**Hand-over note: reception robot**

The customer runs reception desks for clinics and town halls. It wants humanoid reception robots to rent out with its staff, and its own technicians will look after them on site. It needs 60 a year.

The robot is a child-like figure in shorts, shoes and a cap, standing on wheels. It drives up to visitors, turns its face to them, talks, waves, points, shakes hands and prints queue tickets.

- Height 1,350 mm. With its arms down it fits a 600 mm wide by 550 mm deep space.
- 35 kg at most, so that two people can lift it into a van.
- Indoor hard floors. It drives at 0.6 m/s or more, stops within 200 mm, and stands braked on a 1 in 12 ramp.
- Each hand carries 0.2 kg (a leaflet, a badge) with the arm held level. Reach from shoulder to fingertip is at least 450 mm.
- Children will touch it. Openings in which an arm joint moves must not admit a 5.6 mm finger probe.
- A stop button on the robot cuts wheels and arms. A raised arm may then sink at 50 degrees a second at most.
- 8 hours on a charge at 24 V. Their chargers give 2 A through a 5.5 x 2.5 mm plug.
- The chest screen is 10.1 inch on a VESA 75 pattern, since screens change between contracts. Tickets use 57 mm paper.
- Wet coats and spilt drinks must not reach the power electronics.
- A technician reaches battery and fuses within five minutes, with hand tools and the robot standing.

They will pay about €16,000 each. That leaves us €9,000 to build one, and €25,000 in all for tooling.

Our shop cuts, folds, welds, mills, turns and prints. Regular suppliers cast, mould, form plastics, extrude, cut gears, heat-treat, coat and make circuit boards.

**Design reasoning**

## What the visitor and the van ask

I plan on 31.3 kg, or 307 N. The worst cases are a level arm with its payload, a shove at the shoulder (1,042 mm up), a stop at full speed, and the foot of a ramp.

Waving, pointing and shaking hands need four axes from shoulder to elbow, a turning wrist and five fingers. The head turns and nods. With two driven wheels that makes 24 axes.

## Main choices

| Choice | Option | Verdict |
|---|---|---|
| Base | Two driven wheels, one castor | Even on contacts 500 x 480 mm apart, a weight at mid-length has a tipping lever of only 111 mm |
| | Two driven wheels, four castors | Chosen: 105 mm at worst, in a base only 420 mm wide; 175 mm once it is widened to 560 mm |
| Arm drive | Planetary gear motor | 8 N m at its peak, 2.7 rated, but 131 mm long and 760 g; one at the elbow adds 0.76 x 9.81 x 0.214 = 1.6 N m to the shoulder |
| | Flat spur-gear servo of our own | Chosen: 58 x 30 x 56 mm |
| Structure | Load-carrying shells | Need thick mouldings, and service would open the structure |
| | Steel skeleton, thin covers | Chosen |
| Large covers | Injection moulding | Several large moulds would use up the €25,000 |
| | Vacuum forming, rotomoulding | Chosen |

## Keeping the drive wheels on the floor

With four castors, rigid wheels would hang clear at the foot of a 1 in 12 ramp, where the floor drops about 7 mm under them. So each 125 mm wheel trails on a sprung arm that rises and droops 12 mm. It bears about 50 N, and 2.5 N less for each mm of droop, so about 32 N remain there, or 28 N on the wider base that the weak spots call for, where the drop is about 9 mm.

The spring-applied brakes give 2 x 1.5 / 0.0625 = 48 N. The ramp asks 307 x 0.083 = 25 N. On the level they stop the robot from 0.7 m/s in 0.7² x 31.3 / (2 x 48) = 0.16 m.

## One servo for ten joints

Shoulders, upper arms, elbows and neck share one servo, 600 a year. That makes batches of milled cases and hobbed gears worthwhile, and leaves one spare to stock. Five stages give 809 to 1 at about 53 %:

- continuous: 0.0176 N m/A x 0.56 A x 809 x 0.53 = 4.2 N m
- peak, at the driver's 1.13 A limit: 8.5 N m

| Axis | Needs, N m | Has, N m |
|---|---|---|
| Shoulder, arm level | 3.9 | 4.2 continuous |
| Elbow, upper-arm twist | about 1 | 4.2 continuous |
| Head nod | about 0.4 | 4.2 continuous |
| Wrist | about 0.1 | 0.5 continuous |
| Wheel, 1 m/s² up the ramp | (31 + 25) / 2 x 0.0625 = 1.8 | 2.7 rated |

The shoulder's 3.9 N m rests on estimated masses: 1.1 kg at 0.14 m, 0.4 kg at 0.30 m, 0.1 kg at 0.44 m, and the payload at 0.42 m. Starting on the ramp also needs 56 N of grip from wheels that bear 100 N, so the controller must start gently there.

Without power, a relay puts 66 ohm across each motor. The drag is (0.0176 x 809)² / 70.3 = 2.9 N m per rad/s. Gear friction takes about half the arm's torque, so a level arm sinks at about 40 degrees a second.

## Getting an arm out of a ball

The pitch servo sits in the chest and turns a hollow hub in two 25 x 37 x 7 bearings. With the arm out sideways each carries about (3.9 + 21.6 x 0.066) / 0.009 = 590 N. A folded yoke on the hub holds the roll servo inside an 82 mm ball, and a milled fork carries the arm. Upper arm and elbow repeat the scheme.

The fork leaves the ball as a 4.5 x 20 mm blade through a 5.5 mm slit, which is under the probe's 5.6. The neighbouring joint's peak bends the blade flatwise: 8,500 / (20 x 4.5² / 6) = 126 MPa. A wrenched arm can load it further, so the fork is 7075 aluminium.

## Five fingers, one forearm

Five micro servos of 23 x 12 mm would crowd the palm, so they sit in the forearm and pull tendons through the hollow wrist. At stall a tendon carries 0.23 / 0.0053 = 43 N, which its steel sheath takes as thrust. Springs straighten the fingers.

## Skeleton and covers at sixty a year

Two 30 x 30 x 1.5 mm columns carry the torso through the legs. A 44 N shove at the shoulder gives 44 x 899 / 2 / 1,464 = 14 MPa at their feet.

| Pieces | Material | Process, and what it asks |
|---|---|---|
| Chassis, bridge, swing arms, welded torso plates | S235, 3 to 5 mm | Laser and folding; threads in the sheet |
| Columns, spine | S235 tube | Sawn square, welded |
| Yokes, saddles, link plates | 5052, 3 mm | Laser and folding; reamed holes where position counts |
| Servo housings, hubs, bearing housings | 6061 | Milled or turned |
| Forks | 7075 | Milled |
| Loaded gears | 16MnCr5, 42CrMo4 | Hobbed; hardened where the load asks for it |
| Torso and shoe covers | ABS | Vacuum-formed in halves; 3 degrees of draft on the torso |
| Cap, belt, soles | PC | Vacuum-formed |
| Legs | HDPE, 3.5 mm | Rotomoulded; one tool serves both sides |
| Head and arm shells, forearm frames, fingers | PA12 | Powder-printed, no tool |
| Small trim, screen housing, hatch | ABS | Filament-printed, painted |
| Lenses | Tinted resin | Resin-printed |
| Forearm lips | EPDM | Pressed in a mould |

The right arm is the left one turned half round, so both take the same covers.

## Power, stop and cables

A bought 24 V, 15 Ah battery holds 360 Wh; 8 hours at an estimated 40 W take 320. Bought too are wheel motors, castors, lidar, ultrasonic sensors, camera, microphones, screen, printer and computer.

The stop button's two contacts open two relays in series ahead of wheels and servos. The computer stays on.

Power for the servos, screen and printer goes up the left leg; the computer's power, the stop button's leads and the data line go up the right one. Arm and head cables pass through the hollow hubs, with slack for the joints. A gutter under the seam of the shoes leads water past the power board.

## Building and opening it

Servos, hubs and hands are built on the bench. Then follow chassis and drives, legs over the columns, torso frame, neck, shoulder drives, electronics, head and arms. All axes are tested before the torso covers and the shoes go on.

The shoes part into toes and heels. Each half hooks over the chassis and takes one screw per side. Two screws free the heels, and the battery and the power board's fuses lie open. The servos' fuses are on the bus board, behind the hatch.

## Check against the brief

| Target | Verdict |
|---|---|
| 1,350 mm tall | Met: 1,348 over the cap |
| 600 x 550 mm | Met: about 505 x 470, or 560 x 540 with the wider base |
| 35 kg | Met by estimate with the narrow base: 31.3; to be weighed. The wider one may add 3.7 at most, but its 5 mm plate, merely enlarged, adds 0.096 m² x 39.3 kg/m² = 3.8, and the larger shoes come on top, so it must be made lighter |
| 0.6 m/s | Met on the level: 0.7 |
| Stop in 200 mm | On the level 160 once the brakes grip, or 180 at 35 kg, which leaves them 0.03 s to close; to be tested, and the speed cut to 0.6 m/s if they need longer. Missed down the ramp: 0.7² x 31.3 / (2 x 23) = 0.33 m, so the controller must keep to 0.4 m/s there |
| Ramp 1 in 12 | Brakes met: 48 N against 25, or 29 at 35 kg. The tyres bear 100 N, so they need a grip of 0.3, to be tested on a wet ramp |
| 0.2 kg a hand, arm level | By estimate 3.9 N m against 4.2 at the shoulder, and 4.1 with the load in the fingertips, both without the gaiters' pull; arm and grip to be tested |
| Reach 450 mm | Met: 503 |
| 5.6 mm probe | Missed: the slits are 5.5, but the covers' rims stand up to about 15 mm off the shoulder ball and 20 mm off the elbow ball, and in places more than 15 mm off the turning palm; knuckles to be tested |
| Stop button cuts wheels and arms | By circuit: both relays stand ahead of them; to be tested |
| Arm sinks at 50 degrees/s at most | About 40, but 52 if friction takes only a third; to be tested, and the 66 ohm lowered if need be |
| 8 h, 24 V, given charger | 24 V, 2 A and plug met; the customer has yet to say whether its chargers' end voltage suits lithium-ion; 8 h to be tested, since 320 of 360 Wh is an estimate |
| VESA 75, 10.1 inch, 57 mm paper | Partly met: the screen's housing is screwed to the VESA holes, and magnets hold the screen in it; but these holes are threaded, so a standard VESA screen, which has threads of its own, needs an adapter. It must come with the robot |
| Spills | Not shown: the gutter covers only the power board. The hatch's vents open toward the bus board, and water down the legs can reach the motor driver. Both need splash guards, then a test |
| Battery in five minutes | To be tested |
| €9,000, €25,000 tooling | Not costed, which must be done before release; formed and printed covers, the shared leg tool, shared arm covers and the single servo serve it |

Weak spots, all still open:

- **Tipping.** A shove at the shoulder of about 44 N forward, or 30 N sideways with the castors turned inward, tips the robot if its wheels are held; less may do it, since the sprung drive wheels let it lean first. A wider base would help, but I kept the shoes in proportion and inside the arms' width. That must give way: castors 70 mm further out at each side and 35 mm at front and back raise this to 307 x 0.175 / 1.042 = 52 N sideways and 54 N forward. Whether a leaning child still tips it has to be tested, with a push that the customer has yet to name, and the chassis gets heavier.
- **Fingers.** A child can reach in behind the rims of the arm covers. At the elbow, which closes as it bends, the forearm's rim is a soft lip and the servo is held to 2 N m past 70 degrees. Elastic gaiters must cover these gaps and the slits, whose 0.1 mm margin is finer than powder printing holds. Their pull on shoulder, elbow and wrist and their room in the bent elbow have to be worked out, and the probe tried in every pose.
- **Shoulder.** The continuous margin is only 7 %, and about 2 % with the load in the fingertips. The gaiters may use that up, so the arm must get lighter or a spring must carry part of it.
- **Shocks.** The servos have no slip clutch, so a wrenched arm loads the gears. What they bear must be worked out, and a clutch added if a child can exceed it.
- **Wear.** The hand's cable rubs in a bare hub window, and the finger tendons still need an endurance test. The window must get a plastic lining, lest the cable wear through and short. It has to go in after the plugs, which barely pass the bare window.
- **Sealing.** Only overlapping shells keep dust out of the joints; the gaiters must seal them.

The model that follows still has the narrow base, the open arm joints, the bare hub windows, no screen adapter and no splash guards. All five hold up its release: the first three could hurt a visitor, without the adapter the customer can't change to another standard screen, and a spilt drink could reach live boards.

design.py (build123d, millimetres) builds the pieces and their assembly, and ends with product, the parts list, where each made piece names the folder of its shop programs. Its other words: bodies: what moves as one, the first standing still; joins: how the copies of a body hold; joints: a tree, each at 0 in the pose drawn; stops: copies that meet at the end of a range; couples: gears, screws, belts and cables; rolls: how it runs on the floor; springs: their two ends; cables: drawn only; order: each copy with the way it comes from, and how far; show: about six seconds of the product at work; along: threaded on before the wire is fixed; yearly: how many are made in a year; spec: the ratings, loads, sizes and flows of such a product; drives: what moves each axis; tools: tool points with their payload; tolerances: datums, sizes and fits that matter, by piece. Part 1 of 5:

FILE: design.py
"""Humanoid reception robot, 1350 tall, on a wheeled base shaped like a pair of shoes. It faces -y; +x is its left side."""
import math
from bisect import bisect
from functools import cache
from itertools import accumulate

from build123d import *


CUT, KEEP = Mode.SUBTRACT, Mode.INTERSECT
UP = (Align.CENTER, Align.CENTER, Align.MIN)
DOWN = (Align.CENTER, Align.CENTER, Align.MAX)
SIDES = (1, -1)
FAR = 700  # longer than any piece


# ---------------------------------------------------------------- sculpted surfaces
def between(rows, count, sizes=3):
    """Rows at even steps on curves that pass through the given ones and never overshoot them."""
    steps = [math.hypot(b[0] - a[0], max(abs(v - u) for u, v in zip(a[1:1 + sizes], b[1:1 + sizes]))) for a, b in zip(rows, rows[1:])]
    rates = [[(v - u) / h for u, v in zip(a, b)] for a, b, h in zip(rows, rows[1:], steps)]
    slopes = [rates[0], *([2 * p * q / (p + q) if p * q > 0 else 0 for p, q in zip(a, b)] for a, b in zip(rates, rates[1:])), rates[-1]]
    out = []
    for i in range(count):
        s, k = i * sum(steps) / (count - 1), 0
        while k < len(steps) - 1 and s > steps[k]:
            s, k = s - steps[k], k + 1
        t, h = s / steps[k], steps[k]
        out.append([(1 + 2 * t) * (1 - t) ** 2 * a + t * (1 - t) ** 2 * h * p + t * t * (3 - 2 * t) * b + t * t * (t - 1) * h * q
                    for a, b, p, q in zip(rows[k], rows[k + 1], slopes[k], slopes[k + 1])])
    return out


def along(rows, at):
    """The row at a first value of `at`, straight between its neighbours."""
    k = min(max(bisect([r[0] for r in rows], at), 1), len(rows) - 1)
    t = min(max((at - rows[k - 1][0]) / (rows[k][0] - rows[k - 1][0]), 0), 1)
    return [u + (v - u) * t for u, v in zip(rows[k - 1], rows[k])]


def oval(half, front, back, full, count=5, crowd=1.0):
    """Points round a section, from the middle of its back. full: 2 an ellipse, 3 a rounded box. crowd over 1 packs them toward x = 0."""
    def quarter(depth):
        fine = [(half * math.sin(t) ** (2 / full), depth * max(math.cos(t), 0) ** (2 / full)) for t in (k * math.pi / 400 for k in range(201))]
        run = list(accumulate((math.dist(a, b) for a, b in zip(fine, fine[1:])), initial=0))
        table = [(s, *p) for s, p in zip(run, fine)]
        return [along(table, run[-1] * (f + (crowd - 1) * f * f) / crowd)[1:] for f in (k / count for k in range(count + 1))]
    side = quarter(back)[:-1] + [(x, -y) for x, y in quarter(front)[::-1]]
    return side + [(-x, y) for x, y in side[-2:0:-1]]


def sunk(grid, wall, closed=True):
    """The same net of points, moved inward square to its surface (outward if wall is negative). The end sections stay flat."""
    if not wall:
        return grid
    count, out = len(grid[0]), []
    for i, ring in enumerate(grid):
        before, after = grid[max(i - 1, 0)], grid[min(i + 1, len(grid) - 1)]
        flat = (ring[count // 3] - ring[0]).cross(ring[2 * count // 3] - ring[0]).normalized()
        moved = []
        for j, p in enumerate(ring):
            a, b = (ring[j - 1], ring[(j + 1) % count]) if closed else (ring[max(j - 1, 0)], ring[min(j + 1, count - 1)])
            tangent = (b - p).normalized() + (p - a).normalized() if closed or 0 < j < count - 1 else b - a
            way = tangent.cross(after[j] - before[j]).normalized()
            if i in (0, len(grid) - 1):
                way = (way - flat * way.dot(flat)).normalized()
            moved.append(p + way * wall)
        out.append(moved)
    return out


def lofted(grid, closed=True, seam=0):
    """A smooth solid through the sections of a net. Open sections are shut by a straight line. seam: 0.5 puts the loft's own seam in front."""
    turn = round(seam * len(grid[0]))
    grid = [ring[turn:] + ring[:turn] for ring in grid]
    gaps = [sum((ring[(j + 1) % len(ring)] - ring[j]).length for ring in grid) / len(grid) for j in range(len(grid[0]) - (not closed))]
    marks = list(accumulate(gaps, initial=0))
    curves = [Edge.make_spline(ring, periodic=closed, parameters=marks) for ring in grid]
    return Solid.make_loft([Wire([c] if closed else [c, Edge.make_line(ring[-1], ring[0])]) for c, ring in zip(curves, grid)])


def block(x0=-FAR, x1=FAR, y0=-FAR, y1=FAR, z0=-FAR, z1=2 * FAR):
    """The room between these planes."""
    return Solid.make_box(x1 - x0, y1 - y0, z1 - z0, Plane((x0, y0, z0)))


def rod(d, start, end):
    """A round bar from one point to another."""
    way = Vector(end) - Vector(start)
    return Solid.make_cylinder(d / 2, way.length, Plane(start, z_dir=way))


def through_y(edges, y0=-FAR, y1=FAR):
    """A closed outline in x and z, run along y. Two points give a line, more a spline."""
    curves = [Edge.make_line(*((x, y0, z) for x, z in e)) if len(e) == 2 else Edge.make_spline([(x, y0, z) for x, z in e]) for e in edges]
    return Solid.extrude(Face(Wire(curves)), (0, y1 - y0, 0))


def below(edge):
    """All that lies under a curve in x and z, at any y."""
    (xa, za), (xb, zb) = edge[0], edge[-1]
    return through_y([edge, [(xb, zb), (xb, zb - FAR)], [(xb, zb - FAR), (xa, zb - FAR)], [(xa, zb - FAR), (xa, za)]], -100, 100)


def half(side, gap=0.1):
    """The back (1) or front (-1) half of space."""
    return block(y0=gap) if side > 0 else block(y1=-gap)


def hit(form, start, direction):
    """Where a ray first meets a form, as a place whose z is the outward normal."""
    ray = Axis(start, direction)
    point, normal = min(form.find_intersection_points(ray), key=lambda found: (found[0] - ray.position).length)
    normal = -normal if normal.dot(ray.direction) > 0 else normal
    level = Vector(0, 0, 1).cross(normal)
    return Plane(point, x_dir=level if level.length > 1e-6 else (1, 0, 0), z_dir=normal).location


def sunk_rod(place, d, top, bottom):
    """A round bar along the z of a place."""
    return place * rod(d, (0, 0, top), (0, 0, bottom))


def bump(u):
    return math.exp(-u * u)


def blend(u):
    """A soft step from 0 to 1, as u goes from -0.5 to 0.5."""
    return (1 + math.sin(math.pi * min(max(u, -0.5), 0.5))) / 2


# ---------------------------------------------------------------- axes
HEIGHT = 1350
SHOULDER_X, SHOULDER_Z = 169, 1042
UPPER_ARM = 214  # shoulder to elbow
ROLL_POSE, ELBOW_POSE, YAW_POSE = 7, 2, 6
NECK_Z = 1110  # nodding axis

# ---------------------------------------------------------------- outer forms
# Shoes, in side sections: x, toe tip y, heel y, toe height, instep foot height, collar height, collar front y, collar back y
SHOE_ROWS = [(0, -222, 226, 124, 134, 184, -50, 105), (10, -222, 226, 124, 135, 189, -52, 105), (20, -222, 226, 125, 137, 206, -56, 104),
             (29, -223, 226, 126, 139, 228, -64, 102), (42, -226, 227, 128, 143, 241, -76, 100), (62, -231, 228, 131, 147, 246, -84, 100),
             (103, -236, 229, 134, 149, 247, -86, 100), (146, -231, 224, 131, 147, 246, -83, 100), (166, -221, 214, 127, 143, 240, -70, 98),
             (179, -211, 204, 123, 139, 224, -62, 98), (190, -197, 190, 118, 133, 190, -56, 98), (199, -179, 172, 111, 124, 158, -52, 98),
             (206, -152, 145, 100, 110, 122, -50, 90), (209, -125, 118, 74, 77, 79, -45, 70), (210, -108, 100, 58, 60, 61, -40, 55)]
SHOE_WALL, SHOE_RIM, SHOE_SKIRT = 3.2, 81, 30  # wall, height of the trimmed rim, foot of the loft
LACE_X, FLAP_HALF, FLAP_OUT, FLAP_BLEND = 108, 55, 5, 10  # each shoe's tongue stands forward of its instep, and fades out at the toe cap
VALLEY_HALF, VALLEY_DEEP = 43, 2.5  # a crease parts each toe cap from the valley between them
SOLE_ROWS, SOLE_WALL, SOLE_Z = [(42, 9), (50, 4.6), (58, 2), (67, 0.7), (76, 0.1), (85, -0.4), (94, -0.9)], 2.4, 50  # z, inset from the shoes' outline
# Leg, along its own axis from LEG_FOOT: length, half width, half depth
LEG_X, LEG_FOOT, LEG_LEAN, LEG_WALL, HIP_Z = 105, 195, 3.3, 3.5, 690
LEG_ROWS = [(-30, 63, 62), (45, 65, 64), (105, 67, 67), (170, 66.5, 68), (235, 67, 68), (320, 68, 69), (400, 68.5, 70), (530, 68, 70)]
LEG_FULL = 2.3
LEG_PLACE = Rot(0, -LEG_LEAN, 0)
# Torso: z, half width, front, back, fullness, share of the depth that the crotch takes away
TORSO_ROWS = [(622, 154, 82, 82, 3.1, 0.56), (652, 154, 83, 83, 3.1, 0.56), (680, 154, 86, 87, 3.1, 0.5), (700, 153.5, 89, 91, 3, 0.27), (722, 152, 92, 94, 2.9, 0.09),
              (750, 150, 94, 96, 2.8, 0.01), (795, 145, 95, 94, 2.7, 0), (803, 142, 93, 92, 2.7, 0), (811, 139.5, 91.5, 90.5, 2.7, 0), (833, 139, 91.5, 90, 2.7, 0),
              (852, 138.5, 93, 90, 2.7, 0), (891, 134, 94, 88, 2.8, 0), (929, 127, 95, 86, 2.9, 0), (970, 121, 95, 85, 3.1, 0), (1010, 119.5, 94, 84, 3.3, 0),
              (1050, 119, 91, 80, 3.3, 0), (1072, 118, 86, 74, 3.3, 0), (1084, 112, 78, 66, 3.1, 0), (1091, 96, 67, 58, 2.7, 0), (1095, 72, 57, 53, 2.2, 0),
              (1098, 54, 52, 52, 2, 0), (1104, 50, 50, 50, 2, 0), (1125, 50, 50, 50, 2, 0)]
TORSO_WALL, HEM_Z, COLLAR_Z, CROTCH_Z, CROTCH_WIDTH = 2.85, 653, 1102, 681, 18
DRAFT = math.tan(math.radians(3))  # of the formed torso halves
# Head, from the nodding axis: z, half width, front, back, fullness
HEAD_ROWS = [(-26, 37.5, 37.5, 37.5, 2), (-18, 41.9, 41.9, 41.9, 2), (-9, 44.6, 44.6, 44.6, 2), (0, 45.5, 45.5, 45.5, 2), (8, 44.8, 44.8, 44.8, 2), (14, 47, 49, 47, 2),
             (18, 54, 59, 53, 2), (24, 63, 70, 60, 2.1), (36, 75, 81, 72, 2.2), (49, 83, 87, 81, 2.25), (75, 89, 91, 90, 2.3), (100, 92, 92, 94, 2.3),
             (126, 95, 93, 92, 2.25), (152, 96, 92, 82, 2.15), (175, 88, 86, 66, 2), (196, 74, 74, 48, 2)]
HEAD_WALL = 2.8
NOSE_ROWS = [(54, 0, 11), (59, 1, 11), (63, 8, 11), (68, 12, 10.5), (76, 10, 8.5), (88, 6, 6.5), (104, 2.5, 6), (118, 0, 7)]  # z, height, half width
EYE_X, EYE_Z, EYE_W, EYE_H, SOCKET_DEPTH = 41, 94, 29, 37, 2.5
# Cap, on a plane that leans back: height, radius
CAP_Z, CAP_LEAN, CAP_WALL, BRIM_HEIGHT = 131, 17, 2, 29
CAP_ROWS = [(0, 108), (15, 106), (30, 102), (45, 96.5), (60, 89), (75, 78.5), (88, 64.5), (98, 46), (104, 24), (106, 0)]
# Upper arm, in level sections under the shoulder: drop, half width, half depth, x of the middle
ARM_WALL, BAND = 2.4, 1.3
# Front and back, the cuff draws in toward the elbow, to make room for the bent forearm
UPPER_ROWS = [(5, 39, 40, 1), (22, 39, 41, 2), (50, 40.5, 44.5, 6), (78, 44, 50, 9), (105, 46, 51.5, 12.5), (130, 48, 51.5, 16), (152, 47.2, 49.5, 19), (160, 46.3, 47, 20.4),
              (170, 44.5, 40.5, 22), (179, 42, 37, 23.5), (186, 37.5, 35.5, 24.3), (191, 33, 33, 25)]
UPPER_START, UPPER_END, CUFF_END = 24, 177, 186
UPPER_MOUTH = [(-70, -50), (-36, -46), (-10, -41), (15, -34), (40, -22), (70, -8)]  # x, z of its upper edge
UPPER_CUFF = [(-40, -176), (-24, -169), (0, -162), (21, -159), (42, -161), (66, -169), (85, -177)]
UPPER_BAND = 18
# Forearm, from the elbow: length, outer side, inner side, half depth
FORE_ROWS = [(2, 46.5, 46, 46), (16, 44.5, 43.5, 44), (30, 41.5, 38.5, 41), (45, 39, 34, 38.5), (64, 37.5, 32.5, 38), (105, 37, 31.5, 38), (133, 37.5, 31, 38),
             (154, 38.5, 31, 38), (176, 39.5, 32, 38), (195, 38, 33, 37.5), (212, 35.5, 34, 36)]
# The band is a soft lip that stands over the hard cover's rim: fully bent, the elbow leaves 12 between its hard covers
FORE_MOUTH = [(-60, -71), (-33, -55), (-20, -42), (0, -27), (22, -19), (45, -16), (60, -16)]
FORE_RIM = [(-60, -70), (-33, -65), (-20, -57), (0, -38), (22, -23), (45, -18), (60, -18)]
FORE_BAND = [(-60, -73), (-33, -68), (-18, -63), (0, -53), (20, -45), (40, -42), (60, -42)]
FORE_END = [(-60, -149), (-31, -153), (-14, -158), (0, -162), (11, -171), (18, -186), (22, -201), (29, -205), (38, -201), (60, -186)]
SHOULDER_R, SHOULDER_NECK, ELBOW_R, ELBOW_NECK = 41, 38.5, 43, 34


def shoe_side(x, tip, heel, toe, foot, collar, front, back):
    """One side section of the shoes, from the heel over the collar and instep to the toe."""
    instep, rise = front + 0.6 * (tip - front), collar - foot
    counter = min(toe + 0.5 * rise, toe + 24)  # height of the heel
    cage = [(tip, SHOE_SKIRT), (tip, (SHOE_SKIRT + toe) / 2 - 8), (tip + 1, toe - 22), (tip + 0.16 * (front - tip), toe), (instep - 8, (toe + foot) / 2), (instep + 8, foot),
            (0.5 * (instep + front) + 8, foot + 0.44 * rise), (front - 6, collar - 0.14 * rise), (front, collar), (front + 18, collar), ((front + back) / 2, collar - 0.15 * rise),
            (back - 22, collar - 0.28 * rise), (back + 4, collar - 0.33 * rise), (back + 0.35 * (heel - back), counter + 0.15 * rise), (back + 0.72 * (heel - back), counter),
            (heel - 2, counter - 16), (heel, (SHOE_SKIRT + toe) / 2 - 8), (heel, SHOE_SKIRT)]
    flap = FLAP_OUT * blend((FLAP_HALF - abs(abs(x) - LACE_X)) / FLAP_BLEND)
    cage[5:10] = [(y - flap * share, z) for (y, z), share in zip(cage[5:10], (0.4, 1, 1, 1, 0.5))]
    valley = VALLEY_DEEP * blend((VALLEY_HALF - abs(x)) / FLAP_BLEND)
    cage[2:5] = [(y + valley * dy, z - valley * dz) for (y, z), (dy, dz) in zip(cage[2:5], ((0.6, 0), (0.6, 1), (0, 1)))]
    points = [cage[0]]
    for a, b, c in zip(cage, cage[1:], cage[2:]):
        points += [[(u + v) / 2 for u, v in zip(a, b)], [(u + 6 * v + w) / 8 for u, v, w in zip(a, b, c)]]
    return [Vector(x, y, z) for y, z in points + [cage[-1]]][::-1]


@cache
def shoe_form(wall=0):
    rows = [(-r[0], *r[1:]) for r in SHOE_ROWS[:0:-1]] + SHOE_ROWS
    rows = [r for k, r in enumerate(between(rows, 141, 5)) if k % 2 == 0 or VALLEY_HALF - FLAP_BLEND < abs(r[0]) < LACE_X + FLAP_HALF + FLAP_BLEND]
    return lofted(sunk([shoe_side(*r) for r in rows], -wall, closed=False), closed=False)


def sole_outline(inset):
    """Points round the sole, from the middle of the heel."""
    rows = [r for r in SHOE_ROWS if r[0] not in (10, 29, 210)]
    side = [(r[0], r[2]) for r in rows] + [(209.5, y) for y in (75, 25, -25, -75)] + [(r[0], r[1]) for r in rows[::-1]]
    ring = [Vector(x, y) for x, y in side + [(-x, y) for x, y in side[-2:0:-1]]]
    return [p + ((ring[(j + 1) % len(ring)] - p).normalized() + (p - ring[j - 1]).normalized()).cross(Vector(0, 0, 1)).normalized() * inset for j, p in enumerate(ring)]


@cache
def sole_form(wall=0):
    return lofted(sunk([[p + Vector(0, 0, z) for p in sole_outline(inset)] for z, inset in SOLE_ROWS], wall))


@cache
def leg_form(wall=0):
    return lofted(sunk([[Vector(x, y, s) for x, y in oval(w, d, d, LEG_FULL, 6)] for s, w, d in between(LEG_ROWS, 10, 2)], wall))


@cache
def torso_net(side):
    """Sides and top lean in from the parting, for the forming tool's draft."""
    def point(x, y, z, half_width, crotch):
        y *= 1 - crotch / (1 + (x / CROTCH_WIDTH) ** 2)
        top = min(max((z - 1050) / 35, 0), 1)
        return Vector(x * (1 - DRAFT * side * y / half_width), y, z - DRAFT * side * y * top)
    return [[point(x, y, z, w, crotch) for x, y in oval(w, f, b, n, 11, 3.2)] for z, w, f, b, n, crotch in between(TORSO_ROWS, 66)]


@cache
def torso_form(wall=0, side=-1):
    return lofted(sunk(torso_net(side), wall), seam=0.5 * (side > 0))


@cache
def head_form(wall=0, side=-1):
    def relief(x, z):
        _, high, wide = along(NOSE_ROWS, z)
        socket = SOCKET_DEPTH * bump((((abs(x) - EYE_X) / 21) ** 2 + ((z - EYE_Z - 3) / 31) ** 2))
        return (0 if wall else high * bump(abs(x / wide) ** 1.4)) - socket
    net = [[Vector(x, y - relief(x, z) * (y < 0), z) for x, y in oval(w, f, b, n, 14, 4)] for z, w, f, b, n in between(HEAD_ROWS, 52)]
    return lofted(sunk(net, wall), seam=0.5 * (side > 0))


CAP_PLACE = Pos(0, 0, CAP_Z) * Rot(-CAP_LEAN, 0, 0)


@cache
def cap_form(wall=0):
    """The cap's dome about its own axis, with a skirt under the rim."""
    rows = [(-15, CAP_ROWS[0][1] + 2), *CAP_ROWS]
    outline = Edge.make_spline([(r, 0, h) for h, r in rows], tangents=[(-0.13, 0, 1), (-1, 0, 0)])
    points = [outline.position_at(k / 16) + Vector(0, -1, 0).cross(outline.tangent_at(k / 16)) * wall for k in range(17)]
    top, foot = Vector(0, 0, points[-1].Z), Vector(0, 0, points[0].Z)
    curve = Edge.make_spline(points[:-1] + [top], tangents=[(-0.13, 0, 1), (-1, 0, 0)])
    return Solid.revolve(Face(Wire([curve, Edge.make_line(top, foot), Edge.make_line(foot, points[0])])), 360, Axis.Z).rotate(Axis.Z, 90)


@cache
def upper_form(wall=0, side=-1):
    """Drawn as it hangs, with the shoulder at the origin."""
    net = [[Vector(x + middle, y, -s) for x, y in oval(w, d, d, 2)] for s, w, d, middle in between(UPPER_ROWS, 26, 2)[::-1]]
    return lofted(sunk(net, wall), seam=0.5 * (side > 0))


@cache
def fore_form(wall=0, side=-1):
    net = [[Vector(x + (o - i) / 2, y, -s) for x, y in oval((o + i) / 2, d, d, 2)] for s, o, i, d in between(FORE_ROWS, 20)[::-1]]
    return lofted(sunk(net, wall), seam=0.5 * (side > 0))


# ---------------------------------------------------------------- standard parts
PITCH = {2: 0.4, 2.5: 0.45, 3: 0.5, 4: 0.7, 5: 0.8, 6: 1.0, 8: 1.25}
CLEAR = {2: 2.4, 2.5: 2.9, 3: 3.4, 4: 4.5, 5: 5.5, 6: 6.6, 8: 9}
PILOT = {2.2: 1.7, 2.9: 2.3, 3.5: 2.8}  # for tapping screws
PRESS, JOURNAL, GLUE = 0.02, 0.006, 0.2  # a pressed shaft is this much over its hole, a bearing's journal over its ring; play of a bonded seat
SCREW_HEADS = {"Cap": ("ISO4762 M", {2: (3.8, 2), 2.5: (4.5, 2.5), 3: (5.5, 3), 4: (7, 4), 5: (8.5, 5), 6: (10, 6)}),
               "Button": ("ISO7380 M", {2.5: (4.7, 1.4), 3: (5.7, 1.65), 4: (7.6, 2.2)}),
               "Sunk": ("ISO10642 M", {2.5: (5.6, 1.55), 5: (11.2, 3.1)}),
               "Tapping": ("TAPPING ", {2.2: (4.2, 1.8), 2.9: (5.5, 2.4), 3.5: (6.6, 2.9)})}
BOARD, MODULE_FOOT = 1.6, 5
BEARINGS = {"683": (3, 7, 3), "684": (4, 9, 4), "688": (8, 16, 5), "6703": (17, 23, 4), "6801": (12, 21, 5), "6805": (25, 37, 7)}
SEATS = {size: (outside - 0.01, wide) for size, (_, outside, wide) in BEARINGS.items()}  # N7, and depth
SHOULDER_SCREWS = {4: (3, 6, 7, 2.5), 8: (6, 11, 13, 5.5)}  # by the ground shank's diameter: thread, its length, head, its height
FITTED_D, FITTED_LENGTH, FITTED_HOLE, FITTED_DEPTH, FITTED_THREAD = 4, 5, 4.02, 3, 9.2  # a shoulder screw in reamed holes clamps and dowels at once
LEAD_IN, RIVET_HOLE, RIVET_HEAD = 0.4, 7, 1
GROMMET, HIP_GROMMET = (20, 17, 3), (16, 13, 5)  # hole, bore, sheet


def turned(*outline):
    """A body of revolution about z from (diameter, z) corners."""
    return Solid.revolve(Face(Wire.make_polygon([(d / 2, 0, z) for d, z in outline])), 360, Axis.Z)


def tapped(d, depth):
    """A blind thread from z = 0 downward, with the drill's run-on."""
    core, floor = d - PITCH[d], -depth - 2 * PITCH[d]
    return turned((0, 0), (d, 0), (d, -depth), (core, -depth), (core, floor), (0, floor))


def fitted_hole():
    """A reamed pilot over a blind thread, from z = 0 downward."""
    d = SHOULDER_SCREWS[FITTED_D][0]
    return tapped(d, FITTED_THREAD) + turned((0, 0), (FITTED_HOLE, 0), (FITTED_HOLE, -FITTED_DEPTH), (0, -FITTED_DEPTH - 0.3 * FITTED_HOLE))


def facing(point, way, x=None):
    """A place whose z points that way."""
    return Plane(point, x_dir=x, z_dir=way).location


def make_screw(kind, d, length):
    head, high = SCREW_HEADS[kind][1][d]
    tip = (0.2 * d, 0.8 * d) if kind == "Tapping" else (0.76 * d, 0.12 * d)
    top = 0 if kind == "Sunk" else high
    crown = {"Cap": [(d, 0), (head, 0), (head, 0.9 * high), (0.91 * head, high)], "Sunk": [(d, -high), (head, 0)]}.get(
        kind, [(d, 0), (head, 0), (head, 0.3 * high), (0.85 * head, 0.7 * high), (0.62 * head, high)])
    with BuildPart() as screw:
        add(turned((0, -length), (tip[0], -length), (d, tip[1] - length), *crown, (0, top)))
        with BuildSketch(Plane.XY.offset(top)):
            if kind == "Tapping":
                Rectangle(0.5 * head, 0.12 * head)
                Rectangle(0.12 * head, 0.5 * head)
            else:
                RegularPolygon((0.41 if kind == "Cap" else 0.31) * d, 6, major_radius=False)
        extrude(amount=-0.55 * high, mode=CUT)
    return screw.part


def make_shoulder_screw(d, length):
    size, long, head, high = SHOULDER_SCREWS[d]
    end = -length - long
    with BuildPart() as screw:
        add(turned((0, end), (0.76 * size, end), (size, end + 0.12 * size), (size, -length), (d - 0.42, -length), (d - 0.02, 0.2 - length), (d - 0.02, 0), (head, 0), (head, 0.9 * high), (0.91 * head, high), (0, high)))
        with BuildSketch(Plane.XY.offset(high)):
            RegularPolygon(d / 4, 6, major_radius=False)
        extrude(amount=-0.6 * high, mode=CUT)
    return screw.part


def make_ring(bore, outside, high):
    with BuildPart() as ring:
        Cylinder(outside / 2, high, align=UP)
        Cylinder(bore / 2, high, align=UP, mode=CUT)
    return ring.part


def make_bearing_ring(size, outer):
    bore, outside, wide = BEARINGS[size]
    middle = bore + 0.32 * (outside - bore)
    return make_ring(middle + 0.4, outside, wide) if outer else make_ring(bore, middle, wide)


def make_pin(d, length):
    with BuildPart() as pin:
        Cylinder(d / 2, length, align=UP)
        chamfer(pin.edges().filter_by(GeomType.CIRCLE), 0.1 * d)
    return pin.part


def bearing_seat(size, land, depth, lead=LEAD_IN):
    """A seat with its lead-in from z = 0 downward, and the bore behind its shoulder."""
    seat, wide = SEATS[size]
    return turned((0, 0), (seat + 2 * lead, 0), (seat, -lead), (seat, -wide), (land, -wide), (land, -depth), (0, -depth))


def spline(d, count=21):
    """The corners of a servo output's serration."""
    return [((d / 2 - 0.3 * (k % 2)) * math.cos(math.pi * k / count), (d / 2 - 0.3 * (k % 2)) * math.sin(math.pi * k / count)) for k in range(2 * count)]


def make_hexagon(flats, bore, high):
    """Nuts and standoffs."""
    with BuildPart() as nut:
        with BuildSketch():
            RegularPolygon(flats / 2, 6, major_radius=False)
            Circle(bore / 2, mode=CUT)
        extrude(amount=high)
    return nut.part


def make_lock_nut():
    with BuildPart() as nut:  # ISO 7040, M8
        add([make_hexagon(13, 8, 6.8), turned((8, 6.8), (12.2, 6.8), (10.4, 9.2), (8, 9.2))])
    return nut.part


def make_rivet_nut():
    with BuildPart() as nut:  # M5; setting folds its neck into a collar behind the wall
        add(turned((5.6, RIVET_HEAD), (10, RIVET_HEAD), (10, 0), (RIVET_HOLE, 0), (RIVET_HOLE, -14.5), (5, -14.5), (5, -9), (5.6, -9)))
    return nut.part


def make_grommet(hole, bore, sheet):
    """A snap bushing; the sheet lies under z = 0, and two sprung clips catch behind it."""
    body, grip = hole - 0.2, sheet + 0.2
    with BuildPart() as grommet:
        add(turned((bore, -grip - 3), (body, -grip - 3), (body, 0), (hole + 3, 0), (hole + 3, 1.5), (bore + 2, 1.5), (bore, 0.5)))
        add(turned((bore, -grip), (hole + 1, -grip), (body, -grip - 3), (bore, -grip - 3)) & block(y0=-2, y1=2))
        with GridLocations(0, 5, 1, 2):
            Box(2 * hole, 1, 2 * grip, align=DOWN, mode=CUT)
    return grommet.part


def make_circlip():
    with BuildPart() as clip:  # DIN 471, 25 x 1.2
        with BuildSketch():
            Circle(14.6)
            with Locations((0, -14)):
                RectangleRounded(13, 5, 1.5)
                Rectangle(4, 8, mode=CUT)
                with GridLocations(8.4, 0, 2, 1):
                    Circle(1, mode=CUT)
            Circle(HUB_GROOVE / 2, mode=CUT)
        extrude(amount=1.2)
    return clip.part


def teeth(module, count, shift=0.0, backlash=0.04):
    """The face of a spur gear, 20 degrees, with a tooth on +x."""
    pitch, angle = module * count / 2, math.radians(20)
    base, tip, root = pitch * math.cos(angle), pitch + module * (1 + shift), pitch - module * (1.25 - shift)
    involute = lambda r: math.tan(a := math.acos(min(base / r, 1))) - a
    wide = lambda r: (math.pi / 2 + 2 * shift * math.tan(angle) - backlash / module) / count + involute(pitch) - involute(r)
    spot = lambda r, a: (r * math.cos(a), r * math.sin(a), 0)
    flank, edges = (root, (max(root, base) + tip) / 2, tip), []
    for k in range(count):
        a, b = 2 * math.pi * k / count, 2 * math.pi * (k + 1) / count
        edges += [Edge.make_three_point_arc(*(spot(r, a - wide(r)) for r in flank)), Edge.make_line(spot(tip, a - wide(tip)), spot(tip, a + wide(tip))),
                  Edge.make_three_point_arc(*(spot(r, a + wide(r)) for r in flank[::-1])), Edge.make_line(spot(root, a + wide(root)), spot(root, b - wide(root)))]
    return Face(Wire(edges))


def channel(inside, high, thick, length):
    """A bent U along z, centred on z = 0: the web's outer face on x = 0, the legs toward +x. The bend radius is one thickness."""
    with BuildSketch(Plane.XY.offset(-length / 2)) as strip:
        with Locations((high, 0)):
            RectangleRounded(2 * high, inside + 2 * thick, 2 * thick)
            RectangleRounded(2 * (high - thick), inside, thick, mode=CUT)
            Rectangle(2 * high, 2 * inside, align=(Align.MIN, Align.CENTER), mode=CUT)
    return Solid.extrude(strip.sketch.face(), (0, 0, length))


def bent(path, thick, plane, length):
    """A strip folded at right angles along this centre line, drawn on the plane and run both ways from it. The bend radius is one thickness."""
    with BuildSketch(plane.offset(-length / 2)) as strip:
        with BuildLine():
            FilletPolyline(*path, radius=1.5 * thick)
        trace(line_width=thick)
    return Solid.extrude(strip.sketch.face(), plane.z_dir * length)


def polar(radius, degrees, x=0, y=0):
    return x + radius * math.cos(math.radians(degrees)), y + radius * math.sin(math.radians(degrees))


def corners(x, y):
    return [(a * x, b * y) for a in SIDES for b in SIDES]


def make_module(wide, long, high, fins=0):
    """A bought board or converter on four feet, with its heat sink and plugs; screws of M3 pass 4 from its corners."""
    with BuildPart() as module:
        with Locations((0, 0, MODULE_FOOT)):
            Box(wide, long, BOARD, align=UP)
        with Locations((0, 0, MODULE_FOOT + BOARD)):
            Box(wide - 18, long - 24, high - MODULE_FOOT - BOARD, align=UP)
            with GridLocations(0, long - 9, 1, 2):
                Box(wide - 20, 7, 9, align=UP)
        if fins:
            with Locations((0, 0, high)):
                with GridLocations((wide - 20) / fins, 0, fins, 1):
                    Box((wide - 20) / fins - 2, long, high / 3, align=DOWN, mode=CUT)
        with Locations(*corners(wide / 2 - 4, long / 2 - 4)):
            Cylinder(3, MODULE_FOOT, align=UP)
            Hole(CLEAR[3] / 2)
    return module.part


def make_board(wide, long):
    with BuildPart() as board:
        with BuildSketch():
            RectangleRounded(wide, long, 3)
            with Locations(*corners(wide / 2 - 4, long / 2 - 4)):
                Circle(1.6, mode=CUT)
        extrude(amount=BOARD)
    return board.part

# ---------------------------------------------------------------- the maker's own servo
# Its output turns about z; the case runs toward -x. Five spur stages give 809 to 1, at 88 % each.
# The last two are case-hardened: 1200 MPa on the flanks at the rated torque, 1700 on the flanks and 400 at the roots at the peak.
# The idlers run in grease on hardened pins and on the output shaft's tail: the fast first one in its bronze pinion, the others in hardened, ground bores.
# The output gear is cut on its shaft and runs between two bearings; the thin tail carries only a light idler and the encoder's magnet.
SERVO_NOSE, SERVO_TAIL, SERVO_HALF, SERVO_CORNER = 15, -43, 15, 5
SERVO_BACK, CASE_BOTTOM, GEAR_FLOOR, GEAR_CEILING, MIDDLE_TOP, OUTPUT_CEILING, COVER_TOP = -27.7, -20.5, 0, 8.7, 14.2, 23, 27.6
MOTOR_PINION, FIRST_WHEEL, FIRST_PINION, SECOND_WHEEL = (0.3, 11, 0.4), (0.3, 39, -0.4), (0.4, 12, 0.4), (0.4, 63, -0.4)  # module, teeth, shift
PINION, WHEEL, THIRD_PINION, SPLINED_WHEEL, LAST_PINION, OUTPUT_GEAR = (0.5, 11, 0.4), (0.5, 49, -0.4), (0.5, 13, 0.4), (0.5, 47, -0.4), (0.8, 10, 0.4), (0.8, 27, -0.14)
STAGES = [wheel[1] / pinion[1] for pinion, wheel in ((MOTOR_PINION, FIRST_WHEEL), (FIRST_PINION, SECOND_WHEEL), (PINION, WHEEL), (THIRD_PINION, SPLINED_WHEEL), (LAST_PINION, OUTPUT_GEAR))]
GEAR_CENTRES, FIRST_CENTRES, MOTOR_CENTRES = 15, 7.5, 15.5
MID_X, MOTOR_X = -GEAR_CENTRES, -GEAR_CENTRES - MOTOR_CENTRES
FIRST_ANGLE = 180 - math.degrees(math.acos((GEAR_CENTRES ** 2 + MOTOR_CENTRES ** 2 - FIRST_CENTRES ** 2) / (2 * GEAR_CENTRES * MOTOR_CENTRES)))
FIRST_AT = polar(GEAR_CENTRES, FIRST_ANGLE, MID_X)  # the first idler's pin
MOTOR_D, MOTOR_LENGTH, MOTOR_FACE, MOTOR_PILOT, MOTOR_SHAFT, MOTOR_SHAFT_LENGTH = 22, 25, -1.5, 8, 1.5, 25
MOTOR_SCREWS = [polar(7.5, angle, MOTOR_X) for angle in (150, 270)]
CASE_SCREWS, CASE_THREAD, HEAD_ROOM = [(x, s * 11) for x in (11, -39) for s in SIDES], 6.5, (4.8, 2.8)  # M2.5 into the case: from the cover through the middle, and from the back
MOUNT_X, MOUNT_Z, MOUNT_DEPTH = -19.5, (-13, 11.4), 6  # M3 in both sides of case and middle
MOUNT_HOLES = [(MOUNT_X, z) for z in MOUNT_Z]
BOARD_SEAT, BOARD_T, BOARD_SCREWS, CHIP_ROOM = -9.8, 1.2, [(-11.5, s * 9.2) for s in SIDES], -4
# A turned cup, bonded over the tail, centres the magnet within 0.05; the magnet lies on the tail's end, 1 over the encoder.
TAIL_END, ENCODER_MAGNET, CUP_D, CUP_GRIP, CUP_PLAY = -5, (4, 2), 5.2, 1.8, 0.05
PORT_X, PORT_WIDE, PORT_LEVEL = -1, 13, -14  # a bus socket looks out of each side: in at +y, on to the next servo at -y
LIGHT_W, WHEEL_W, SPLINED_W, OUTPUT_W, MOTOR_PINION_W, FIRST_PINION_W, PINION_W, THIRD_PINION_W, LAST_W = 1.5, 2, 4, 8.3, 2, 1.9, 2.5, 4.9, 14.5
GEAR_HUB, GEAR_BORE, HUB_LENGTH, THIRD_HUB_LENGTH, FIRST_HUB, FIRST_PIN, FIRST_HUB_LENGTH = 4.6, 3.05, 1.7, 2.2, 3.8, 2, 6.6
FIRST_WHEEL_Z, WHEEL_TOPS, OUTPUT_GEAR_Z, GEAR_SPACER = 2, (1.8, 4.1, 8.4), 14.5, (3.1, 4, 1.8)
STUB_D, STUB_BORE, STUB_PLAY = 8.8, 7.2, 0.4  # the last pinion's teeth, turned down, are the spline for its wheel: it centres on the flanks and is bonded
MOTOR_PINION_BORE = MOTOR_SHAFT + 0.05  # bonded with retaining compound, which spares the motor's bearings
FIRST_BORE = FIRST_PIN + 0.05
DISC_D, DISC_TOP, DISC_CIRCLE, OUTPUT_D, TAIL_D = 17, 28.2, 11, 8, 3
DISC_HOLES, DISC_DOWELS = [(0, s * DISC_CIRCLE / 2) for s in SIDES], [(s * DISC_CIRCLE / 2, 0) for s in SIDES]  # two M2.5, two fitted screws
DISC_THREAD, OUTPUT_ROOM, PINION_ROOM, SPIGOT_D, SPIGOT_H, SPIGOT_PLAY = 6, 23.4, 11.2, 26.2, 2, 0.04
COVER_LIP, MIDDLE_LIP, BACK_FLOOR, IDLER_PILOT = 20.6, 13, -26.6, 2
GEAR_PIN_Z, FIRST_PIN_Z = (-3, 27), (-1.3, 18.7)
# N m at 17.6 mN m per A x 809 x 0.53: at the driver's limit of 1.13 A, and at the motor's continuous 0.56 A (1.3 W in its winding, 33 K)
SERVO_PEAK, SERVO_RATED = 8.5, 4.2


def servo_outline():
    with BuildSketch() as plan:
        with Locations(((SERVO_NOSE + SERVO_TAIL) / 2, 0)):
            RectangleRounded(SERVO_NOSE - SERVO_TAIL, 2 * SERVO_HALF, SERVO_CORNER)
    return plan.sketch.face()


def board_room(gap=0.0):
    with BuildSketch() as plan:
        with Locations((-3.75, 0)):
            Rectangle(23.5 - 2 * gap, 26 - 2 * gap)
        with Locations((-1.25, 0)):
            Rectangle(28.5 - 2 * gap, 15 - 2 * gap)
        fillet([v for v in plan.vertices() if (round(v.X + gap), round(abs(v.Y) + gap, 1)) != (8, 7.5)], 3.2 - gap)
    return plan.sketch.face()


def chip_room():
    with BuildSketch() as plan:
        with Locations((PORT_X, 0)):
            RectangleRounded(15.5, 24, 3.2)
    return plan.sketch.face()


def gear_room():
    with BuildSketch() as plan:
        for centre, radius in (((0, 0), 12.9), ((MID_X, 0), 13.15), (FIRST_AT, 6.35), ((MOTOR_X, 0), 7.5), *((p, 3.2) for p in MOTOR_SCREWS)):
            with Locations(centre):
                Circle(radius)
    return plan.sketch.face()


def output_room():
    with BuildSketch() as plan:
        Circle(OUTPUT_ROOM / 2)
        with Locations((MID_X, 0)):
            Circle(PINION_ROOM / 2)
    return plan.sketch.face()


def motor_lead_room():
    with BuildSketch() as plan:
        with Locations((MOTOR_X, 0)):
            Circle(MOTOR_D / 2 + 0.1)
        with Locations((MID_X - 1, 0)):
            SlotOverall(20, 12)
    return plan.sketch.face()


def slab(face, z0, z1):
    return Solid.extrude(Pos(0, 0, z0) * face, (0, 0, z1 - z0))


def mount_threads(z):
    return [facing((MOUNT_X, s * SERVO_HALF, z), (0, s, 0)) * tapped(3, MOUNT_DEPTH) for s in SIDES]


def make_servo_case():
    with BuildPart() as case:
        add(slab(servo_outline(), CASE_BOTTOM, GEAR_FLOOR))
        add([slab(board_room(), CASE_BOTTOM, BOARD_SEAT), slab(chip_room(), BOARD_SEAT, CHIP_ROOM), block(PORT_X - PORT_WIDE / 2, PORT_X + PORT_WIDE / 2, z1=BOARD_SEAT)], mode=CUT)
        with Locations((MOTOR_X, 0, MOTOR_FACE)):
            Cylinder(MOTOR_D / 2 + 0.1, MOTOR_LENGTH, align=DOWN, mode=CUT)
            Hole(MOTOR_PILOT / 2)
        add([rod(d, (x, y, GEAR_FLOOR), (x, y, MOTOR_FACE)) for d, points in ((CLEAR[2], MOTOR_SCREWS), (FIRST_PIN + 0.02, [FIRST_AT])) for x, y in points], mode=CUT)
        add([facing((x, y, z), (0, 0, s)) * tapped(2.5, CASE_THREAD) for x, y in CASE_SCREWS for z, s in ((GEAR_FLOOR, 1), (CASE_BOTTOM, -1))], mode=CUT)
        add(Pos(0, 0, GEAR_FLOOR) * bearing_seat("683", 5.6, GEAR_FLOOR - CHIP_ROOM), mode=CUT)
        add(rod(TAIL_D + 0.02, (MID_X, 0, GEAR_FLOOR), (MID_X, 0, GEAR_PIN_Z[0] - 1)), mode=CUT)
        add([facing((x, y, BOARD_SEAT), (0, 0, -1)) * tapped(2, 5) for x, y in BOARD_SCREWS] + mount_threads(MOUNT_Z[0]), mode=CUT)
    return case.part


def make_servo_middle():
    """It roofs the light stages and holds the output's lower bearing. Its spigot centres the cover, and the first idler's pin clocks both."""
    with BuildPart() as middle:
        add([slab(servo_outline(), GEAR_FLOOR, MIDDLE_TOP), Pos(0, 0, MIDDLE_TOP) * make_ring(OUTPUT_ROOM, SPIGOT_D - SPIGOT_PLAY, SPIGOT_H)])
        add([slab(gear_room(), GEAR_FLOOR, GEAR_CEILING), Pos(0, 0, MIDDLE_TOP) * bearing_seat("688", MIDDLE_LIP, MIDDLE_TOP - GEAR_CEILING), *mount_threads(MOUNT_Z[1])], mode=CUT)
        for d, points in ((PINION_ROOM, [(MID_X, 0)]), (FIRST_PIN - PRESS, [FIRST_AT]), (CLEAR[2.5], CASE_SCREWS)):
            with Locations(*points):
                Hole(d / 2)
    return middle.part


def make_servo_cover():
    with BuildPart() as cover:
        add(slab(servo_outline(), MIDDLE_TOP, COVER_TOP))
        add([slab(output_room(), MIDDLE_TOP, OUTPUT_CEILING), rod(SPIGOT_D, (0, 0, MIDDLE_TOP), (0, 0, MIDDLE_TOP + SPIGOT_H + 0.2))], mode=CUT)
        add(facing((0, 0, OUTPUT_CEILING), (0, 0, -1)) * bearing_seat("6703", COVER_LIP, COVER_TOP - OUTPUT_CEILING, 0.2), mode=CUT)
        for d, point in ((TAIL_D - PRESS, (MID_X, 0)), (FIRST_PIN + 0.02, FIRST_AT)):
            with Locations(point):
                Hole(d / 2)
        with Locations(*[(x, y, COVER_TOP) for x, y in CASE_SCREWS]):
            CounterBoreHole(CLEAR[2.5] / 2, HEAD_ROOM[0] / 2, HEAD_ROOM[1])
    return cover.part


def make_servo_back():
    with BuildPart() as back:
        add(slab(servo_outline(), SERVO_BACK, CASE_BOTTOM))
        add([slab(motor_lead_room(), BACK_FLOOR, CASE_BOTTOM), rod(FITTED_HOLE, (0, 0, SERVO_BACK), (0, 0, SERVO_BACK + IDLER_PILOT))], mode=CUT)
        Hole(SHOULDER_SCREWS[FITTED_D][0] / 2)
        with Locations(*[facing((x, y, SERVO_BACK), (0, 0, -1)) for x, y in CASE_SCREWS]):
            CounterSinkHole(CLEAR[2.5] / 2, SCREW_HEADS["Sunk"][1][2.5][0] / 2, counter_sink_angle=90)
    return back.part


def make_gear(size, width, bore, hub=0.0, hub_length=0.0):
    """Teeth from z = 0 upward; a hub hangs under them."""
    with BuildPart() as gear:
        extrude(teeth(*size), width, dir=(0, 0, 1))
        if hub:
            Cylinder(hub / 2, hub_length, align=DOWN)
        Hole(bore / 2)
    return gear.part


def make_motor_pinion():
    return make_gear(MOTOR_PINION, MOTOR_PINION_W, MOTOR_PINION_BORE)


def make_first_wheel():
    return make_gear(FIRST_WHEEL, LIGHT_W, FIRST_HUB)


def make_first_pinion():
    return make_gear(FIRST_PINION, FIRST_PINION_W, FIRST_BORE, FIRST_HUB + PRESS, FIRST_HUB_LENGTH)


def make_second_wheel():
    return make_gear(SECOND_WHEEL, LIGHT_W, GEAR_HUB)


def make_servo_pinion():
    return make_gear(PINION, PINION_W, GEAR_BORE, GEAR_HUB + PRESS, HUB_LENGTH)


def make_third_pinion():
    return make_gear(THIRD_PINION, THIRD_PINION_W, GEAR_BORE, GEAR_HUB + PRESS, THIRD_HUB_LENGTH)


def make_last_pinion():
    with BuildPart() as pinion:
        extrude(teeth(*LAST_PINION), SPLINED_W, dir=(0, 0, -1))
        Cylinder(STUB_D / 2, SPLINED_W, align=DOWN, mode=KEEP)
        extrude(teeth(*LAST_PINION), LAST_W, dir=(0, 0, 1))
        Hole(GEAR_BORE / 2)
    return pinion.part


def stub_hole():
    with BuildSketch() as hole:
        add(teeth(*LAST_PINION, backlash=-0.02))
        Circle((STUB_D + STUB_PLAY) / 2, mode=KEEP)
        Circle(STUB_BORE / 2)
    return hole.sketch.face()


def make_splined_wheel():
    with BuildPart() as wheel:
        extrude(teeth(*SPLINED_WHEEL), SPLINED_W, dir=(0, 0, 1))
        extrude(stub_hole(), SPLINED_W, dir=(0, 0, 1), mode=CUT)
    return wheel.part


def make_servo_wheel():
    return make_gear(WHEEL, WHEEL_W, GEAR_HUB)


LOWER_BEARING_Z, OUTPUT_GEAR_TOP = MIDDLE_TOP - BEARINGS["688"][2], OUTPUT_GEAR_Z + OUTPUT_W
SHAFT_UNDER = [(TAIL_D - 0.6, TAIL_END), (TAIL_D, TAIL_END + 0.3), (TAIL_D, LOWER_BEARING_Z), (OUTPUT_D - 0.6, LOWER_BEARING_Z), (OUTPUT_D + JOURNAL, LOWER_BEARING_Z + 0.3),
               (OUTPUT_D + JOURNAL, MIDDLE_TOP), (10, MIDDLE_TOP), (10, OUTPUT_GEAR_Z)]
SHAFT_OVER = [(DISC_D - 0.6, DISC_TOP), (DISC_D + JOURNAL, DISC_TOP - 0.3), (DISC_D + JOURNAL, OUTPUT_CEILING), (18.6, OUTPUT_CEILING), (18.6, OUTPUT_GEAR_TOP)]


def make_output_shaft():
    with BuildPart() as shaft:
        add(turned((0, TAIL_END), *SHAFT_UNDER, *SHAFT_OVER[::-1], (0, DISC_TOP)))
        add(slab(teeth(*OUTPUT_GEAR), OUTPUT_GEAR_Z, OUTPUT_GEAR_TOP))
        for points, hole in ((DISC_HOLES, tapped(2.5, DISC_THREAD)), (DISC_DOWELS, fitted_hole())):
            with Locations(*[(x, y, DISC_TOP) for x, y in points]):
                add(hole, mode=CUT)
    return shaft.part

def make_magnet_cup():
    """The magnet's pocket lies under z = 0, the tail's seat over it."""
    wide, deep = ENCODER_MAGNET
    with BuildPart() as cup:
        with Locations((0, 0, -deep)):
            Cylinder(CUP_D / 2, deep + CUP_GRIP, align=UP)
        Hole((TAIL_D + CUP_PLAY) / 2)
        Cylinder((wide + CUP_PLAY) / 2, deep, align=DOWN, mode=CUT)
    return cup.part


def make_servo_board():
    with BuildPart() as board:
        add(slab(board_room(0.4), 0, BOARD_T))
        with Locations(*BOARD_SCREWS):
            Hole(1.1)
    return board.part


def make_servo_motor():
    """Its two leads leave the side of the end cap."""
    with BuildPart() as motor:
        Cylinder(MOTOR_D / 2, MOTOR_LENGTH, align=DOWN)
        Cylinder(MOTOR_PILOT / 2 - 0.02, 1.5, align=UP)
        add([rod(MOTOR_SHAFT + 0.1, (0, 0, 1.5), (0, 0, -20)), *(rod(2, (x - MOTOR_X, y, 0), (x - MOTOR_X, y, -3)) for x, y in MOTOR_SCREWS)], mode=CUT)
    return motor.part


# ---------------------------------------------------------------- joint pieces, shared by neck, shoulders and elbows
# Hub, housing, saddle and link are drawn about the servo that turns the hub; yoke and fork about the servo that the hub carries.
HUB_D, HUB_BORE, HUB_FLOOR, HUB_WINDOW_Z, HUB_GROOVE, HUB_FLANGE = 25, 19.5, 31.2, 36, 23.9, 36
HUB_WINDOW, HUB_WINDOWS = (14, 8, 3.2), [(1, 0, 1.5), (0, -1, -1.5)]  # the way each looks, and its shift: a bus plug, 9.5 x 3.8, passes over two leads of 3 with 1 to spare
HOUSING_Z0, HOUSING_Z1, HOUSING_D, HOUSING_TAIL, HOUSING_LAND, HUB_TOP = 42.5, 58.5, 44, -40, 34, 64
HOUSING_HOLES = [(x, (HOUSING_Z0 + HOUSING_Z1) / 2) for x in (-24, -35)]
SOCKET_SCREWS = [(-25, 0), (-34, 0)]
FLANGE_HOLES = [(a * 12, b * 8) for a in SIDES for b in SIDES]
FLANGE_DOWELS, DOWEL, DOWEL_OUT = [(s * 14.5, 0) for s in SIDES], (2.5, 6), 2.8  # they locate and clock the yoke
DOWEL_HOLE = DOWEL[0] + 0.05
JIG_POSITION = 0.04  # of the paired holes for dowels and fitted screws, which are reamed through the bushes of a jig
SHEET, CHEEK_PLAY = 3, 0.15  # aluminium; room at each side of servo and housing, which the screws take up
YOKE_WEB, YOKE_HALF, CHEEK_EDGE = -53, 18, -13.5
JOINT_PITCH = HUB_TOP - YOKE_WEB  # from a servo's middle to the axis that its hub carries
CHEEK_INSIDE = SERVO_HALF + CHEEK_PLAY
CHEEK = CHEEK_INSIDE + SHEET
BALL_SCREWS = [(-33, s * 10) for s in SIDES]
YOKE_SLOT, YOKE_SLOT_END, YOKE_BRIDGE = 9, -36, 4
FORK_TIP, FORK_WEB, FORK_R, FORK_CORNER, STEM, STEM_FOOT, STEM_END, STEM_THREAD = -9, (20.5, 29.5), 36.9, 3.1, 20, 40.6, 47.5, 7.3
BLADE = 4.5  # the stem passes its ball as a blade; 125 MPa at the peak torque
IDLER_LIP, IDLER_LAND, IDLER_SCREW = 0.6, 7, 8  # the disc alone locates the fork along its axis; the idler bearing floats on a shoulder screw, whose head stands clear of it
IDLER_CHEEK = IDLER_LIP + BEARINGS["684"][2]
STEM_BOLTS = [s * 5.5 for s in SIDES]
SADDLE_BOLTS = [(s * 7, z) for s in SIDES for z in (16, 46)]
TWIST_DROP = UPPER_ARM - JOINT_PITCH
LINK_WEB, LINK_HALF, LINK_BLOCK_T = STEM_END - TWIST_DROP, 14, 8
LINK_BLOCK_HOLES = [(s * 9, LINK_WEB + LINK_BLOCK_T / 2) for s in SIDES]
LINK_SCREWS = [(s * 8, LINK_WEB + 15) for s in SIDES]
CHEEK_SIDE = [(-18, HOUSING_Z1), (-18, 24), (CHEEK_EDGE, 18)]
SADDLE_CHEEK = [(YOKE_WEB + 2 * SHEET, HOUSING_Z1), *CHEEK_SIDE, (CHEEK_EDGE, -YOKE_HALF), (YOKE_WEB + 2 * SHEET, -YOKE_HALF)]
LINK_CHEEK = [(-LINK_HALF, LINK_WEB - 1), (-LINK_HALF, -40), (-34, -20), (HOUSING_TAIL, 24), (HOUSING_TAIL, HOUSING_Z1), *CHEEK_SIDE, (CHEEK_EDGE, -19), (LINK_HALF, -28), (LINK_HALF, LINK_WEB - 1)]
HUB_OUTSIDE = [(HUB_D - 1, DISC_TOP), (HUB_D + JOURNAL, DISC_TOP + 0.5), (HUB_D + JOURNAL, HOUSING_Z1), (28.5, HOUSING_Z1), (28.5, HOUSING_Z1 + 0.5), (HUB_FLANGE, HOUSING_Z1 + 0.5), (HUB_FLANGE, HUB_TOP)]
HUB_INSIDE = [(HUB_BORE + 1, HUB_TOP), (HUB_BORE, HUB_TOP - 0.5), (HUB_BORE, HUB_FLOOR)]


def across(points, d):
    """Holes along y at these x and z."""
    return [rod(d, (x, -50, z), (x, 50, z)) for x, z in points]


def straight(points):
    return [[a, b] for a, b in zip(points, points[1:] + points[:1])]


def make_hub():
    with BuildPart() as hub:
        add(turned((0, DISC_TOP), *HUB_OUTSIDE, *HUB_INSIDE, (0, HUB_FLOOR)))
        add(turned((HUB_GROOVE, HOUSING_Z0 - 1.3), (30, HOUSING_Z0 - 1.3), (30, HOUSING_Z0), (HUB_GROOVE, HOUSING_Z0)), mode=CUT)
        with BuildSketch(*[Plane((-b * shift, a * shift, HUB_WINDOW_Z), x_dir=(-b, a, 0), z_dir=(a, b, 0)) for a, b, shift in HUB_WINDOWS]):  # the looms go in here
            RectangleRounded(*HUB_WINDOW)
        extrude(amount=HUB_D, mode=CUT)
        for d, points in ((CLEAR[2.5], DISC_HOLES), (FITTED_HOLE, DISC_DOWELS)):
            with Locations(*points):
                Hole(d / 2)
        add([rod(DOWEL[0] - PRESS, (x, y, HUB_TOP), (x, y, HOUSING_Z1)) for x, y in FLANGE_DOWELS], mode=CUT)
        with Locations(*[(x, y, HUB_TOP) for x, y in FLANGE_HOLES]):
            Hole(3 / 2)
    return hub.part


def housing_outline():
    with BuildSketch() as plan:
        Circle(HOUSING_D / 2)
        with Locations((HOUSING_TAIL / 2, 0)):
            RectangleRounded(-HOUSING_TAIL, 2 * SERVO_HALF, 2)
        fillet([v for v in plan.vertices() if abs(abs(v.Y) - SERVO_HALF) < 1e-3 and v.X > -20], 3.2)
    return plan.sketch.face()


def make_bearing_housing():
    with BuildPart() as housing:
        add(slab(housing_outline(), HOUSING_Z0, HOUSING_Z1))
        with Locations(facing((0, 0, HOUSING_Z1), (0, 0, 1)), facing((0, 0, HOUSING_Z0), (0, 0, -1))):
            add(bearing_seat("6805", HOUSING_LAND, HOUSING_Z1 - HOUSING_Z0), mode=CUT)
        with Locations(*SOCKET_SCREWS):
            Hole(3 / 2)
        add([facing((x, s * SERVO_HALF, z), (0, s, 0)) * fitted_hole() for x, z in HOUSING_HOLES for s in SIDES], mode=CUT)
    return housing.part


def make_yoke():
    with BuildPart() as yoke:
        add(Pos(YOKE_WEB, 0, 0) * channel(2 * CHEEK_INSIDE, CHEEK_EDGE - YOKE_WEB, SHEET, 2 * YOKE_HALF))
        add(block(x1=YOKE_SLOT_END, z0=-YOKE_SLOT / 2, z1=YOKE_SLOT / 2) - block(y0=-YOKE_BRIDGE / 2, y1=YOKE_BRIDGE / 2), mode=CUT)  # a loom passes on each side
        add(across(MOUNT_HOLES, CLEAR[3]) + across(BALL_SCREWS, 2.5), mode=CUT)
        add([rod(d, (YOKE_WEB, y, z), (YOKE_WEB + SHEET, y, z)) for d, points in ((CLEAR[3], FLANGE_HOLES), (DOWEL_HOLE, FLANGE_DOWELS)) for z, y in points], mode=CUT)
    return yoke.part


def fork_outline():
    """Its x and y are the servo's x and z. The web is thick, since the whole torque twists it on its way from the driven cheek to the stem."""
    inner, outer = FORK_WEB
    with BuildSketch() as outline:
        Circle(FORK_R)
        with Locations(((FORK_TIP + outer) / 2, (SHEET - IDLER_CHEEK) / 2)):
            Rectangle(outer - FORK_TIP, 2 * DISC_TOP + SHEET + IDLER_CHEEK, mode=KEEP)
        with Locations((STEM_END / 2, 0)):
            Rectangle(STEM_END, BLADE)
        with Locations(((STEM_FOOT + STEM_END) / 2, 0)):
            Rectangle(STEM_END - STEM_FOOT, STEM)
        RectangleRounded(2 * inner, 2 * DISC_TOP, FORK_CORNER, mode=CUT)
        fillet([v for v in outline.vertices() if abs(abs(v.Y) - BLADE / 2) < 0.01], FORK_CORNER)
        chamfer([v for v in outline.vertices() if math.dist((v.X, abs(v.Y)), (FORK_TIP, DISC_TOP)) < 0.01], 1)  # lead-in of the mouth
    return outline.sketch.face()


def make_fork():
    with BuildPart() as fork:
        extrude(Plane.XZ * fork_outline(), STEM / 2, both=True)
        add([rod(d, (x, y, 0), (x, y, 40)) for d, points in ((CLEAR[2.5], DISC_HOLES), (FITTED_HOLE, DISC_DOWELS)) for x, y in points], mode=CUT)
        add(facing((0, 0, -DISC_TOP - IDLER_CHEEK), (0, 0, -1)) * bearing_seat("684", IDLER_LAND, IDLER_CHEEK), mode=CUT)
        add([facing((STEM_END, y, 0), (1, 0, 0)) * tapped(4, STEM_THREAD) for y in STEM_BOLTS], mode=CUT)
    return fork.part


def make_saddle():
    with BuildPart() as saddle:
        add(Pos(YOKE_WEB, 0, (HOUSING_Z1 - YOKE_HALF) / 2) * channel(2 * CHEEK_INSIDE, 2 * SHEET + 0.01, SHEET, HOUSING_Z1 + YOKE_HALF))
        add([through_y(straight(SADDLE_CHEEK), s * CHEEK_INSIDE, s * CHEEK) for s in SIDES])
        add(across(MOUNT_HOLES, CLEAR[3]) + across(HOUSING_HOLES, FITTED_HOLE) + [rod(3, (YOKE_WEB, y, z), (YOKE_WEB + SHEET, y, z)) for y, z in SADDLE_BOLTS], mode=CUT)
    return saddle.part


def make_link_plate():
    """One cheek of the upper arm; its x and y are the servo's x and z."""
    with BuildPart() as plate:
        with BuildSketch():
            Polygon(*LINK_CHEEK[::-1], align=None)
            for d, points in ((CLEAR[3], MOUNT_HOLES + LINK_BLOCK_HOLES), (FITTED_HOLE, HOUSING_HOLES), (2.5, LINK_SCREWS)):
                with Locations(*points):
                    Circle(d / 2, mode=CUT)
        extrude(amount=SHEET, dir=(0, 0, 1))
    return plate.part


def make_link_block():
    with BuildPart() as spacer:
        with Locations((0, 0, LINK_WEB)):
            Box(2 * LINK_HALF, 2 * CHEEK_INSIDE, LINK_BLOCK_T, align=UP)
        add([rod(CLEAR[4], (0, y, LINK_WEB), (0, y, LINK_WEB + LINK_BLOCK_T)) for y in STEM_BOLTS], mode=CUT)
        add([facing((x, s * CHEEK_INSIDE, z), (0, s, 0)) * tapped(3, MOUNT_DEPTH) for x, z in LINK_BLOCK_HOLES for s in SIDES], mode=CUT)
    return spacer.part


# ---------------------------------------------------------------- arm covers
# The right arm is the left one turned half round, so both take the same covers: A is the front half on the left arm, B the back.
# The small covers, of head, torso and legs too, are ABS; moulds don't pay for this lot, so they are printed, smoothed and painted
# Face, skull, balls and arm shells curve both ways, where filament leaves terraces: they are sintered in PA12 and painted
BALL_WALL, BALL_END, BALL_SLOT, SCREW_FLOOR = 2, -41.5, STEM + 2, 3.5
SHOULDER_SLOT, ELBOW_SLOT, SECOND_LEAD = (-113, 14), (-117, 29), 9  # degrees of the track for the stem and a cable; the shoulder's slit runs on for a second one
BUS_LEAD, HAND_CABLE = 3, 4  # 3 and 7 cores of 0.25 mm2, each 1 across, in a slippery PUR jacket
